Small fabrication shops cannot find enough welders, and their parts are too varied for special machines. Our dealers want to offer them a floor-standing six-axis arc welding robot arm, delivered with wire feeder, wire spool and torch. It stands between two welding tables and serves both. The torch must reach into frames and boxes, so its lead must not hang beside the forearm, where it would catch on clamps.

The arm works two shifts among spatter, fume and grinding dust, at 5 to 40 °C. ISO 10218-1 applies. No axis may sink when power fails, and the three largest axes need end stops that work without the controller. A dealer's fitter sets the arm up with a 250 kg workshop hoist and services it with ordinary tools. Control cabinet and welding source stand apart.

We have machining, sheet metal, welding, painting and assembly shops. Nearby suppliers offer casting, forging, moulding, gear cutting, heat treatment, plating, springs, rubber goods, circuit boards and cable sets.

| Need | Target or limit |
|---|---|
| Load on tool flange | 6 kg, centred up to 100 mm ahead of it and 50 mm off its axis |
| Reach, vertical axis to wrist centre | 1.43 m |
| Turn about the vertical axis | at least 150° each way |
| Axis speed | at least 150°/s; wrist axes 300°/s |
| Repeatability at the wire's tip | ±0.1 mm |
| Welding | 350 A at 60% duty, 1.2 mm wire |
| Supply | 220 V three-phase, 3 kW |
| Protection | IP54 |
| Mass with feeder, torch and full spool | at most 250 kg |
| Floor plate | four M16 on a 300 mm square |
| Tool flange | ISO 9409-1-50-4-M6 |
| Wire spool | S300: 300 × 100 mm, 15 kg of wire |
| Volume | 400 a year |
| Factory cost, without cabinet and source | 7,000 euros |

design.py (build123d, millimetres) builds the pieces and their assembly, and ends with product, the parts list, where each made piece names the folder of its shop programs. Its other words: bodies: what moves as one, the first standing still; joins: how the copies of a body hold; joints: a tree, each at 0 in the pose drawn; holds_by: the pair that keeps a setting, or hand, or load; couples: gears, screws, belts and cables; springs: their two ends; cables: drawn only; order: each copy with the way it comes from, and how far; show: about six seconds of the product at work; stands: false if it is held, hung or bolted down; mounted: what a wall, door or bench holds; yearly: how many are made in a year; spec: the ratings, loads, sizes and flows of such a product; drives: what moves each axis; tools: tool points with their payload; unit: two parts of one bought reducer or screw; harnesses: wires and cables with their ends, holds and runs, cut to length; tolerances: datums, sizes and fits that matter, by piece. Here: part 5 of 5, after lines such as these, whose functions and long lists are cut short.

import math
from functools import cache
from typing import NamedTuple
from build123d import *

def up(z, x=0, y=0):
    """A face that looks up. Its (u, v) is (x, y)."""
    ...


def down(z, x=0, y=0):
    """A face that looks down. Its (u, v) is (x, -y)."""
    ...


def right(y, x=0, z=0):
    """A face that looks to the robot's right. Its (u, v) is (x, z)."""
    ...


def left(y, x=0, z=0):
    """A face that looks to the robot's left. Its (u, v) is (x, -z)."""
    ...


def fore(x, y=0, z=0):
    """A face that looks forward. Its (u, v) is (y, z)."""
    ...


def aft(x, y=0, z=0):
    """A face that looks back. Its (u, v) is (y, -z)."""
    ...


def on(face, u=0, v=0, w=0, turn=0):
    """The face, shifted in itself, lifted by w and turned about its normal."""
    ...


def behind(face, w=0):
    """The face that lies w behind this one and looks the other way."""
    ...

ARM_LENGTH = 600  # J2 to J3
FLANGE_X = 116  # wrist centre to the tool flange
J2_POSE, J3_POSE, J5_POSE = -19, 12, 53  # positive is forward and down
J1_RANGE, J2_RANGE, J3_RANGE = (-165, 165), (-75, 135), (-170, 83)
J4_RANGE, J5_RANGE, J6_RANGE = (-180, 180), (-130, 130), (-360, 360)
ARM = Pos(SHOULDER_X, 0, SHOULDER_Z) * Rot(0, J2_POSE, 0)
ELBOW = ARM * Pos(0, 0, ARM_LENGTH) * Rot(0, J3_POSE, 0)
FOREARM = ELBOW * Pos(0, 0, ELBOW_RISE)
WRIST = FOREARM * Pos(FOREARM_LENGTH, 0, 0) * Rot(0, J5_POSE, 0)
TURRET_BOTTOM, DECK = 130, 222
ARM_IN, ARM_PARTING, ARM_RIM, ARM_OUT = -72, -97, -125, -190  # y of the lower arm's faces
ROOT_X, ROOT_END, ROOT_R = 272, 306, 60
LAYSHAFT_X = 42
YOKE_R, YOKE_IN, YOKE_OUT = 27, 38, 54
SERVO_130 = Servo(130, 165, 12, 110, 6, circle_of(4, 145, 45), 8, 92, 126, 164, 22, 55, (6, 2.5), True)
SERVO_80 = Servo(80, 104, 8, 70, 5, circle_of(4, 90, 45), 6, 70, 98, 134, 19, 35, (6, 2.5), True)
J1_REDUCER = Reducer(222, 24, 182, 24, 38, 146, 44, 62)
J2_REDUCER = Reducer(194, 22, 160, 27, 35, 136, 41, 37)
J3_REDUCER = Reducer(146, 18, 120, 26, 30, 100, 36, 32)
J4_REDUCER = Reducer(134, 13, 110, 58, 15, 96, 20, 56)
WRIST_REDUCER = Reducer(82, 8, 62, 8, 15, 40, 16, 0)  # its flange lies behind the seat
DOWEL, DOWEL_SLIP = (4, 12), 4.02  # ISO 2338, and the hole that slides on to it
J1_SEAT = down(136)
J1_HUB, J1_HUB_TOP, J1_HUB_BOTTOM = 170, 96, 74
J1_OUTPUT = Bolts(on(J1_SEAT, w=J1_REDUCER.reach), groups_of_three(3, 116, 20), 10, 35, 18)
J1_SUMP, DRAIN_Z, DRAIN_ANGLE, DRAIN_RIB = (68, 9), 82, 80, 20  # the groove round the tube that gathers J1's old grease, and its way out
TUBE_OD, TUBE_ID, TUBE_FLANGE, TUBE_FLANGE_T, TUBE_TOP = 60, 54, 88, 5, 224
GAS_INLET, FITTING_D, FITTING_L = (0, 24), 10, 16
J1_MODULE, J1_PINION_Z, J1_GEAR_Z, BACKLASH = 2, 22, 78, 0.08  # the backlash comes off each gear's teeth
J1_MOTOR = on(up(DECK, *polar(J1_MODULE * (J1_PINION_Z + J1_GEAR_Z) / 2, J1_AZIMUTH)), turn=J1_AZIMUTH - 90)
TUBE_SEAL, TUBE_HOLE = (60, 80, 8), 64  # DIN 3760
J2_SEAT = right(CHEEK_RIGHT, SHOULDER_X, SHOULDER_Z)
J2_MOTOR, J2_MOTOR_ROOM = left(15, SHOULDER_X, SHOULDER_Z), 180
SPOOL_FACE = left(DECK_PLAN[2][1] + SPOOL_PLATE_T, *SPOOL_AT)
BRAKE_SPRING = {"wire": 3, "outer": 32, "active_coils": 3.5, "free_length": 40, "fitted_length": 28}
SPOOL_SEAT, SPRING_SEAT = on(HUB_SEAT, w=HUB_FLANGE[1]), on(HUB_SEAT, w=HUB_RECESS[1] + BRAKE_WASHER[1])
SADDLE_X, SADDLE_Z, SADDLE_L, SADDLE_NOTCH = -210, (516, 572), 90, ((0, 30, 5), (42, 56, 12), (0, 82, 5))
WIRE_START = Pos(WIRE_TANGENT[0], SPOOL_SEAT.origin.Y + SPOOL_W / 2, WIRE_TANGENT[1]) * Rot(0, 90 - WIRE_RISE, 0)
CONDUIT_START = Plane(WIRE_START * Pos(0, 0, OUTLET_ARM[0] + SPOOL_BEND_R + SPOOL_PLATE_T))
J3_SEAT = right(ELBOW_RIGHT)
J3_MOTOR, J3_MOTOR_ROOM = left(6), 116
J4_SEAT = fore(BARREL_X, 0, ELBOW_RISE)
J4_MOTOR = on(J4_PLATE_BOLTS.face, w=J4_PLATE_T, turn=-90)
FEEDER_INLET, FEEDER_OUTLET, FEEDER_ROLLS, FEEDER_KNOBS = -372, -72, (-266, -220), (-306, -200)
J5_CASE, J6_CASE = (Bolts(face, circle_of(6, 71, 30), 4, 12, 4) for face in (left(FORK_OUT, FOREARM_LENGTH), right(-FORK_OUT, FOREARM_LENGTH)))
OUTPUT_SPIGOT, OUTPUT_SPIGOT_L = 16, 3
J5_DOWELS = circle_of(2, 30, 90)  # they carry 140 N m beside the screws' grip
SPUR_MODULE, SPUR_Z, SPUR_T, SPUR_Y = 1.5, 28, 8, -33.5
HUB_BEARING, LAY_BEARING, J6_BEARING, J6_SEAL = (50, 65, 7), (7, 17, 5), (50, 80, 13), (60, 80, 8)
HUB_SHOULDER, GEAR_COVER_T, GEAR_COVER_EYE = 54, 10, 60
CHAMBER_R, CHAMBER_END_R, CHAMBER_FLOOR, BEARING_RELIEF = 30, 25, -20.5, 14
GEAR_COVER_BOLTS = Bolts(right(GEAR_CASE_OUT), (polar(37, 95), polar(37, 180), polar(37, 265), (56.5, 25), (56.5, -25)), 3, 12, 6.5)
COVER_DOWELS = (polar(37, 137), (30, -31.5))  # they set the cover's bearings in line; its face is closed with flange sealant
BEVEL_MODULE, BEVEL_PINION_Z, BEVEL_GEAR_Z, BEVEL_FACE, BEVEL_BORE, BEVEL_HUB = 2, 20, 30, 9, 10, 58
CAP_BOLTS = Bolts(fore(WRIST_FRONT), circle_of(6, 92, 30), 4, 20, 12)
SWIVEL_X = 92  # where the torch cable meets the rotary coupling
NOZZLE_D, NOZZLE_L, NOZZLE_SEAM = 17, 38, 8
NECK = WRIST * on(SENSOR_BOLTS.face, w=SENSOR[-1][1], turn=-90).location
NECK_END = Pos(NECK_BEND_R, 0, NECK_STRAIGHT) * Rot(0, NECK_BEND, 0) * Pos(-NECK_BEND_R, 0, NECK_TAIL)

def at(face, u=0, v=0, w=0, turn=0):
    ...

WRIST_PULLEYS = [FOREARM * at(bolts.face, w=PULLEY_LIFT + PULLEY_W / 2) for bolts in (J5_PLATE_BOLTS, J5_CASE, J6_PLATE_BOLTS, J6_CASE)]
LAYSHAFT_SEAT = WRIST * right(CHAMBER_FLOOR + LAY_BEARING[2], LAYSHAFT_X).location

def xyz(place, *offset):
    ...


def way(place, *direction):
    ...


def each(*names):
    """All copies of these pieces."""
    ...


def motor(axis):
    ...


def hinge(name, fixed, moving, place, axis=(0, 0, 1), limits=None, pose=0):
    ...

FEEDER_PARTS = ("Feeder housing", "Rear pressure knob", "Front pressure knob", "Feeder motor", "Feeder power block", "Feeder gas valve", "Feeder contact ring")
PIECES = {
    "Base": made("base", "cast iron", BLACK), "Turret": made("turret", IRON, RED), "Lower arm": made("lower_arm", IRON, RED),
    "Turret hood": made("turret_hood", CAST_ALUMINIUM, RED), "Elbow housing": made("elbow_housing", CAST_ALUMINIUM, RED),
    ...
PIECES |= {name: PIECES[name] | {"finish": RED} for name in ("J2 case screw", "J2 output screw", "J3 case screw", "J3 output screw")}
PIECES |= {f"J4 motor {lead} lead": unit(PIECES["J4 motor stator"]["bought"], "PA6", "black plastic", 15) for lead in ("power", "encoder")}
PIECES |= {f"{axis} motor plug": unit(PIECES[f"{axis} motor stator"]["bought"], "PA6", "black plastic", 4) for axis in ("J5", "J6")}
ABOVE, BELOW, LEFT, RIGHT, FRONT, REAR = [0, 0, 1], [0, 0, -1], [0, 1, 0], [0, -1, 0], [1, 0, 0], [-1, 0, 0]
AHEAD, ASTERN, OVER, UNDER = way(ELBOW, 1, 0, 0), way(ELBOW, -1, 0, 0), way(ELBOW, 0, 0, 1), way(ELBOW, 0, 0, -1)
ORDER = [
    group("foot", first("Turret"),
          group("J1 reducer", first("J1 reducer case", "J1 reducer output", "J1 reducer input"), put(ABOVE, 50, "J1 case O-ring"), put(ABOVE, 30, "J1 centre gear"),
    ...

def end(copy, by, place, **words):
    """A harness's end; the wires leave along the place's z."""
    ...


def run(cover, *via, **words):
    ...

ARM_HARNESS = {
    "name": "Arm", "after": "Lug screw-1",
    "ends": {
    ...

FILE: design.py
# The torch cable is a wearing part, as on all hollow wrists. It bends on a radius of 100 as drawn and of 65 at the ends of J5,
# and of 43 only when J4 stands at an end as well.
# It is one bought hose of copper strands round the gas way and the wire liner, with the sensor's pair in its jacket, rated 350 A at 60% duty.
# It comes with the swivel crimped on, is drawn in through the flange, and is screwed to the feeder's central connector.
TORCH_HARNESS = {
    "name": "Torch", "after": "Torch swivel-1",
    "ends": {"feeder": end("Feeder power block-1", "mould", FOREARM * fore(FEEDER_OUTLET).location),
             "torch": end("Torch swivel-1", "lead", WRIST * aft(SWIVEL_X).location)},
    "runs": [run("sleeve", "feeder", 815, xyz(FOREARM, 100, 0, -4), xyz(FOREARM, 400, 0, -6), xyz(FOREARM, 600, 0, 10), "torch")],
    "cables": [{"kind": "2x0.34 black MIG torch hose 350 A, torsion rated, with liner and gas way", "d": 15, "from": "feeder", "to": "torch",
                "cores": [["CRASH1", "1", "1", "violet", 0.01], ["CRASH2", "2", "2", "grey", 0.01]]}]}
HARNESSES = [ARM_HARNESS, TORCH_HARNESS]


# ---------------------------------------------------------------- the fits that the drawings hold
def registers(*bores, large=0.08, small=0.03):
    """Each bore is (face, diameter); the first one and its face are the datums. The large registers have a wider zone of position."""
    face, d = bores[0]
    return {"general": "ISO 2768-mK", "datums": [xyz(face.location, d / 2 + 2.5, 0, 0), xyz(face.location, d / 2, 0, -2)],
            "features": [{"at": xyz(face.location, d / 2, 0, -2), "size": "H7", "position": large if d > 65 else small, "ra": 1.6} for face, d in bores]}


def dowelled(face, spots, d=DOWEL[0]):
    return [(on(face, u, v), d) for u, v in spots]


TOLERANCES = {
    "Base": registers((up(J1_HUB_TOP), J1_REDUCER.output), (on(behind(J1_OUTPUT.face), w=-J1_SUMP[1]), TUBE_OD)),
    "Turret": registers((J1_SEAT, J1_REDUCER.pilot), (J1_MOTOR, SERVO_130.pilot), (up(DECK), TUBE_SEAL[1]), (J2_SEAT, J2_REDUCER.pilot),
        (J2_MOTOR, SERVO_130.pilot)),
    "Lower arm": registers((left(ARM_IN), J2_REDUCER.output), (left(ARM_IN, 0, ARM_LENGTH), J3_REDUCER.output), large=0.1),
    "Elbow housing": registers((J3_SEAT, J3_REDUCER.pilot), (J3_MOTOR, SERVO_80.pilot), (J4_SEAT, J4_REDUCER.pilot)),
    "Forearm": registers((aft(ROOT_X), J4_REDUCER.output), (J5_CASE.face, WRIST_REDUCER.pilot), (J6_CASE.face, WRIST_REDUCER.pilot), small=0.05),
    "Wrist housing": registers((CAP_BOLTS.face, J6_BEARING[1]), (left(YOKE_OUT), OUTPUT_SPIGOT), (right(CHAMBER_FLOOR, LAYSHAFT_X), LAY_BEARING[1]),
        *dowelled(GEAR_COVER_BOLTS.face, COVER_DOWELS), *dowelled(left(YOKE_OUT), J5_DOWELS), large=0.03),
    "Wrist gear cover": registers((on(down(0), turn=135), HUB_BEARING[1]), (down(0, LAYSHAFT_X), LAY_BEARING[1]),
        *dowelled(up(GEAR_COVER_T), COVER_DOWELS, DOWEL_SLIP))}

# ---------------------------------------------------------------- a welding program: a straight seam, then a fillet round a pipe stub
SEAM = [(-38, 47, 1, 34, 16, -180), (-27, 38, 13, 37, 9, -180), (-15, 32, 20, 39, 3, -180)]
PIPE_FILLET = [(16, 18, 33, -23, -15, -184), (22, 30, 20, -22, 1, -138), (19, 41, 5, -10, 10, -92), (14, 48, -4, -2, 13, -46), (7, 48, -6, 4, 12, 0),
               (2, 43, 2, 8, 8, 46), (-2, 34, 14, 14, 0, 92), (1, 22, 28, 15, -11, 138), (16, 18, 33, -23, -15, 184)]


def move(angles, seconds, **words):
    return {"move": {f"J{k}": angle for k, angle in enumerate(angles, 1)}, "seconds": seconds, **words}


J1_RATIO, J1_MESH, BEVEL_RATIO = 32.5, J1_GEAR_Z / J1_PINION_Z, BEVEL_GEAR_Z / BEVEL_PINION_Z
product = {
    "name": "Six-axis arc welding robot arm, 6 kg, 1.43 m",
    "yearly": 400,
    "pieces": PIECES,
    "bodies": {
        "base": each("Base"),
        "turret": [*each("Turret", "J1 reducer case", "J1 case O-ring", "J1 case screw", "Cable tube seal", "J1 motor screw", "Motor O-ring", "Harness bracket",
            "Harness bracket screw, thread lock", "Short clip screw", "Branch clip", "Turret hood", "Hood screw", "Hood clamp screw", "Spool bracket",
            "Spool bracket screw, thread lock", "Spool axle", "Spool axle screw", "Spool brake felt", "Spool brake washer", "Spool brake spring", "Spool brake screw",
            "Harness guard", "Guard screw, thread lock", "Conduit fitting", "Saddle edge strip",
            "J2 reducer case", "J2 case O-ring", "J2 case screw", "J2 lip seal", "J2 motor screw"),
            *motor("J1"), *motor("J2"), "Harness clip-2", "Welding cable clip-1", "Welding cable clip-2", "Clip screw-2", "Stop buffer-1", "Stop pin-1", "Grease plug-1",
            "Grease plug-2", "Cable clamp-1", "Clamp liner-1", "Conduit gland-1"],
        "lower arm": [*each("Lower arm", "J2 reducer output", "J2 output screw", "J3 reducer output", "J3 output screw", "Output O-ring", "Conduit holder",
            "Arm clamp screw"), *[f"{name}-{k}" for name in ("Stop buffer", "Stop pin", "Cable clamp", "Clamp liner") for k in (2, 3)], "Grease plug-3",
            "Grease plug-4"],
        "elbow": [*each("Elbow housing", "J3 reducer case", "J3 case O-ring", "J3 case screw", "J3 lip seal", "J3 motor screw", "J3 motor O-ring",
            "Elbow side cover", "Side cover screw", "Elbow gland", "Elbow rear cover", "Rear cover screw", "J4 guide tube", "Guide tube screw",
            "J4 reducer case", "J4 case screw", "J4 motor plate", "J4 plate screw", "J4 motor screw", "J4 motor power lead", "J4 motor encoder lead", "J4 belt",
            "Feeder bracket", "Feeder bracket screw", "Feeder insulator", "Feeder screw", "Insulating sleeve", "Lug screw", "Feeder motor screw",
            "Lug washer", "Feeder clip screw, thread lock", *FEEDER_PARTS), *motor("J3"), *motor("J4"), "Grease plug-5", "Conduit gland-2", "Welding cable clip-3"],
        "forearm": [*each("Forearm", "J4 reducer output", "J4 output screw", "Blanking plug", "Wrist motor plate", "Right belt cover", "Right cover screw",
            "Left belt cover", "Left cover screw", "Forearm hatch", "Hatch screw, thread lock",
            *[f"{axis} {part}" for axis in ("J5", "J6") for part in ("motor screw", "plate screw", "reducer case", "case screw", "belt")]), *motor("J5"),
            *motor("J6")],
        "wrist": [*each("Wrist housing", "J5 reducer output", "J5 output screw", "Wrist gear cover", "Gear cover screw", "End cap seal", "Hub bearing outer ring",
            "Layshaft bearing outer ring", "J6 bearing outer ring", "Wrist guide bush", "J6 bearing cap", "Bearing cap screw", "J6 lip seal", "Torch swivel",
            "J5 output dowel", "Gear cover dowel", "Layshaft shim"), "Grease plug-7", "Grease plug-8"],
        "flange": each("Tool flange", "J6 bearing inner ring", "Bevel gear", "Bevel gear screw, thread lock", "Flange dowel", "Torch adapter",
            "Adapter screw, thread lock", "Collision sensor", "Sensor screw", "Swan neck", "Neck nut", "Contact tip", "Gas nozzle", "Bevel gear shim", "J6 inner seal"),
        "J1 input": each("J1 reducer input", "J1 centre gear", "Centre gear screw, thread lock"),
        "J1 rotor": each("J1 motor rotor", "J1 pinion", "Pinion washer", "Pinion screw, thread lock"),
        "J2 rotor": [*each("J2 motor rotor", "J2 input gear"), "Input gear screw, thread lock-1"],
        "J3 rotor": [*each("J3 motor rotor", "J3 input gear"), "Input gear screw, thread lock-2"],
        "J4 input": each("J4 reducer input", "J4 pulley", "J4 pulley screw, thread lock"),
        "J4 rotor": each("J4 motor rotor", "J4 motor pulley", "J4 set screw, thread lock"),
        **{body: [f"{shaft}-1", f"Wrist pulley-{k + 1}", f"Wrist set screw, thread lock-{k + 1}"] for k, (body, shaft) in enumerate((
            ("J5 rotor", "J5 motor rotor"), ("J5 input", "J5 reducer input"), ("J6 rotor", "J6 motor rotor"), ("J6 input", "J6 reducer input")))},
        "J6 drive gear": each("J6 reducer output", "J6 drive hub", "J6 drive gear", "J6 output screw, thread lock", "Hub bearing inner ring"),
        "J6 layshaft": each("J6 layshaft", "Layshaft key", "Bevel pinion", "Layshaft bearing inner ring"),
        "spool": each("Spool hub", "Spool hand nut", "Wire spool", "Wire pack")},
    # Lip seals, end cap and dowels are sold over size (0.3 and m6) and drawn at their nominal size
    "joins": [[a, b, "press"] for a, b in (
        ("Cable tube seal-1", "Turret-1"), ("J2 lip seal-1", "Turret-1"), ("J3 lip seal-1", "Elbow housing-1"), ("J6 lip seal-1", "J6 bearing cap-1"),
        ("End cap seal-1", "Wrist housing-1"), ("Wrist guide bush-1", "Wrist housing-1"), ("Bevel pinion-1", "J6 layshaft-1"),
        ("Flange dowel-1", "Tool flange-1"), ("Layshaft bearing inner ring-1", "J6 layshaft-1"), ("Layshaft bearing inner ring-2", "J6 layshaft-1"),
        ("Blanking plug-1", "Forearm-1"), ("Blanking plug-2", "Forearm-1"), ("J6 inner seal-1", "Tool flange-1"), ("Cable tube grommet-1", "Cable tube-1"),
        ("Stop pin-1", "Turret-1"), ("Stop pin-2", "Lower arm-1"), ("Stop pin-3", "Lower arm-1"),
        *[(dowel, "Wrist housing-1") for dowel in each("J5 output dowel", "Gear cover dowel")])]
    + [[f"Stop buffer-{k}", f"Stop pin-{k}", "glue"] for k in (1, 2, 3)] + [["Spool brake felt-1", "Spool axle-1", "glue"]]
    + [["Saddle edge strip-1", "Spool bracket-1", "glue"]],
    # The ranges are the controller's. Buffers meet cast lugs just past both ends of J1, J2 and J3.
    "joints": [
        hinge("J1", "base", "turret", Pos(J1_SEAT.origin), limits=J1_RANGE),
        hinge("J2", "turret", "lower arm", ARM, LEFT, J2_RANGE, J2_POSE),
        hinge("J3", "lower arm", "elbow", ELBOW, LEFT, J3_RANGE, J3_POSE),
        hinge("J4", "elbow", "forearm", ELBOW * J4_SEAT.location, limits=J4_RANGE),
        hinge("J5", "forearm", "wrist", WRIST, LEFT, J5_RANGE, J5_POSE),
        hinge("J6", "wrist", "flange", WRIST * CAP_BOLTS.face.location, limits=J6_RANGE),
        hinge("J1 input", "turret", "J1 input", Pos(J1_SEAT.origin)), hinge("J1 rotor", "turret", "J1 rotor", J1_MOTOR.location),
        hinge("J2 rotor", "turret", "J2 rotor", J2_MOTOR.location), hinge("J3 rotor", "elbow", "J3 rotor", ELBOW * J3_MOTOR.location),
        hinge("J4 input", "elbow", "J4 input", ELBOW * J4_SEAT.location), hinge("J4 rotor", "elbow", "J4 rotor", ELBOW * J4_MOTOR.location),
        *[hinge(name, "forearm", name, seat) for name, seat in zip(("J5 rotor", "J5 input", "J6 rotor", "J6 input"), WRIST_PULLEYS)],
        hinge("J6 layshaft", "wrist", "J6 layshaft", LAYSHAFT_SEAT), hinge("J6 drive gear", "wrist", "J6 drive gear", WRIST * right(SPUR_Y).location),
        {**hinge("spool", "turret", "spool", SPOOL_FACE.location), "holds_by": each("Spool brake felt", "Spool hub")}],
    "springs": [{"copy": "Spool brake spring-1", "from": ["turret", xyz(SPRING_SEAT.location)],
                 "to": ["turret", xyz(SPRING_SEAT.location, 0, 0, BRAKE_SPRING["fitted_length"])]}],
    "couples": [
        {"follows": "J1 input", "drive": "J1", "ratio": 1 - J1_RATIO, "between": each("J1 reducer input", "J1 reducer output"), "unit": True},
        {"follows": "J1 rotor", "drive": "J1 input", "ratio": -J1_MESH, "between": each("J1 pinion", "J1 centre gear")},
        {"follows": "J2 rotor", "drive": "J2", "ratio": 121, "between": each("J2 input gear", "J2 reducer output"), "unit": True},
        {"follows": "J3 rotor", "drive": "J3", "ratio": -121, "between": each("J3 input gear", "J3 reducer output"), "unit": True},
        {"follows": "J4 input", "drive": "J4", "ratio": -50, "between": each("J4 reducer input", "J4 reducer output"), "unit": True},
        {"follows": "J4 rotor", "drive": "J4 input", "between": each("J4 motor pulley", "J4 pulley"), "belt": "J4 belt-1"},
        {"follows": "J5 input", "drive": "J5", "ratio": -80, "between": each("J5 reducer input", "J5 reducer output"), "unit": True},
        {"follows": "J5 rotor", "drive": "J5 input", "between": ["Wrist pulley-1", "Wrist pulley-2"], "belt": "J5 belt-1"},
        {"follows": "J6 layshaft", "drive": "J6", "ratio": -BEVEL_RATIO, "between": each("Bevel pinion", "Bevel gear")},
        {"follows": "J6 drive gear", "drive": "J6 layshaft", "ratio": -1, "between": each("J6 drive gear", "J6 layshaft")},
        {"follows": "J6 input", "drive": "J6 drive gear", "ratio": -30, "between": each("J6 reducer input", "J6 reducer output"), "unit": True},
        {"follows": "J6 rotor", "drive": "J6 input", "between": ["Wrist pulley-3", "Wrist pulley-4"], "belt": "J6 belt-1"}],
    # Each rating is within its motor, its gearing and its reducer; the layshaft's bearings set the peak of J6, and J1's main bearing that of J2.
    "drives": [{"joint": axis, "by": each(f"{axis} motor stator", f"{axis} motor rotor"), "rated": rated, "peak": peak, "speed": speed, "brake": True,
                **({"with": "J5"} if axis == "J6" else {})}
               for axis, rated, peak, speed in (("J1", 490, 1225, 175), ("J2", 600, 1300, 175), ("J3", 167, 412, 185),
                                                ("J4", 35, 100, 330), ("J5", 17, 43, 360), ("J6", 9, 16, 600))],
    "tools": [{"on": "Tool flange-1", "at": xyz(WRIST, FLANGE_X, 0, 0), "payload_kg": 6}],
    "harnesses": HARNESSES,
    # The wire conduit, a Bowden liner of 1.5 m, and the bare welding wire that runs into it from the spool.
    # The furthest pose of J2 and J3 takes 1.47 m with bends of 90; the conduit then rises out of its saddle. Its middle points ride on the links
    "cables": [
        {"d": 8, "finish": "black rubber", "through": [
            ["turret", xyz(CONDUIT_START.location, 0, 0, FITTING_L), way(WIRE_START, 0, 0, 1)], ["turret", [88, 208, 385], [0.2, -0.3, 0.95]],
            ["lower arm", [48, 150, 505], [-0.7, -0.45, 0.55]], ["lower arm", [-89, 100, 547], [-1, -0.2, 0.05]],
            ["lower arm", [SADDLE_X - 14, 86, 546.5], [-1, -0.1, 0]], ["lower arm", [-445, 56, 575], [-0.95, -0.05, 0.35]],
            ["lower arm", [-592, 65, 712], [-0.4, 0.1, 0.9]], ["elbow", [-610, 61, 913], [0.25, -0.15, 0.95]],
            ["elbow", [-539, 25, 1044], [0.7, -0.25, 0.7]], ["elbow", xyz(FOREARM, FEEDER_INLET, 0, 0), AHEAD]]},
        {"d": 1.2, "finish": "copper", "through": [["turret", xyz(place), way(place, 0, 0, 1)] for place in (WIRE_START, at(CONDUIT_START, w=-FITTING_L))]}],
    "order": ORDER,
    "tolerances": TOLERANCES,
    "show": [move(SEAM[0], 1), *[move(p, 0.5, steady=True) for p in SEAM[1:]],
             move(PIPE_FILLET[0], 0.6), *[move(p, 0.3, steady=True) for p in PIPE_FILLET[1:]], move([0] * 6, 1.2)],
    "stands": False, "mounted": each("Base"),
    # IP 54: gear rooms and base are closed by seals, gaskets and the tube's grommet; every motor and plug outside the base is sealed itself.
    # The flow is the gas's way through the torch; the hoses and the feeder's valve before it are left out
    "spec": {"grams": 175000, "volts": 220, "watts": 3000, "ip": 54, "mates": [["Tool flange-1", "PCD 50"]],
             "flows": [{"of": "argon", "bar": 0.3, "in": xyz(WRIST, SWIVEL_X + 2, 0, 0), "out": xyz(NECK * NECK_END, 5, 0, NOZZLE_L - 2), "bore": 2}]}}
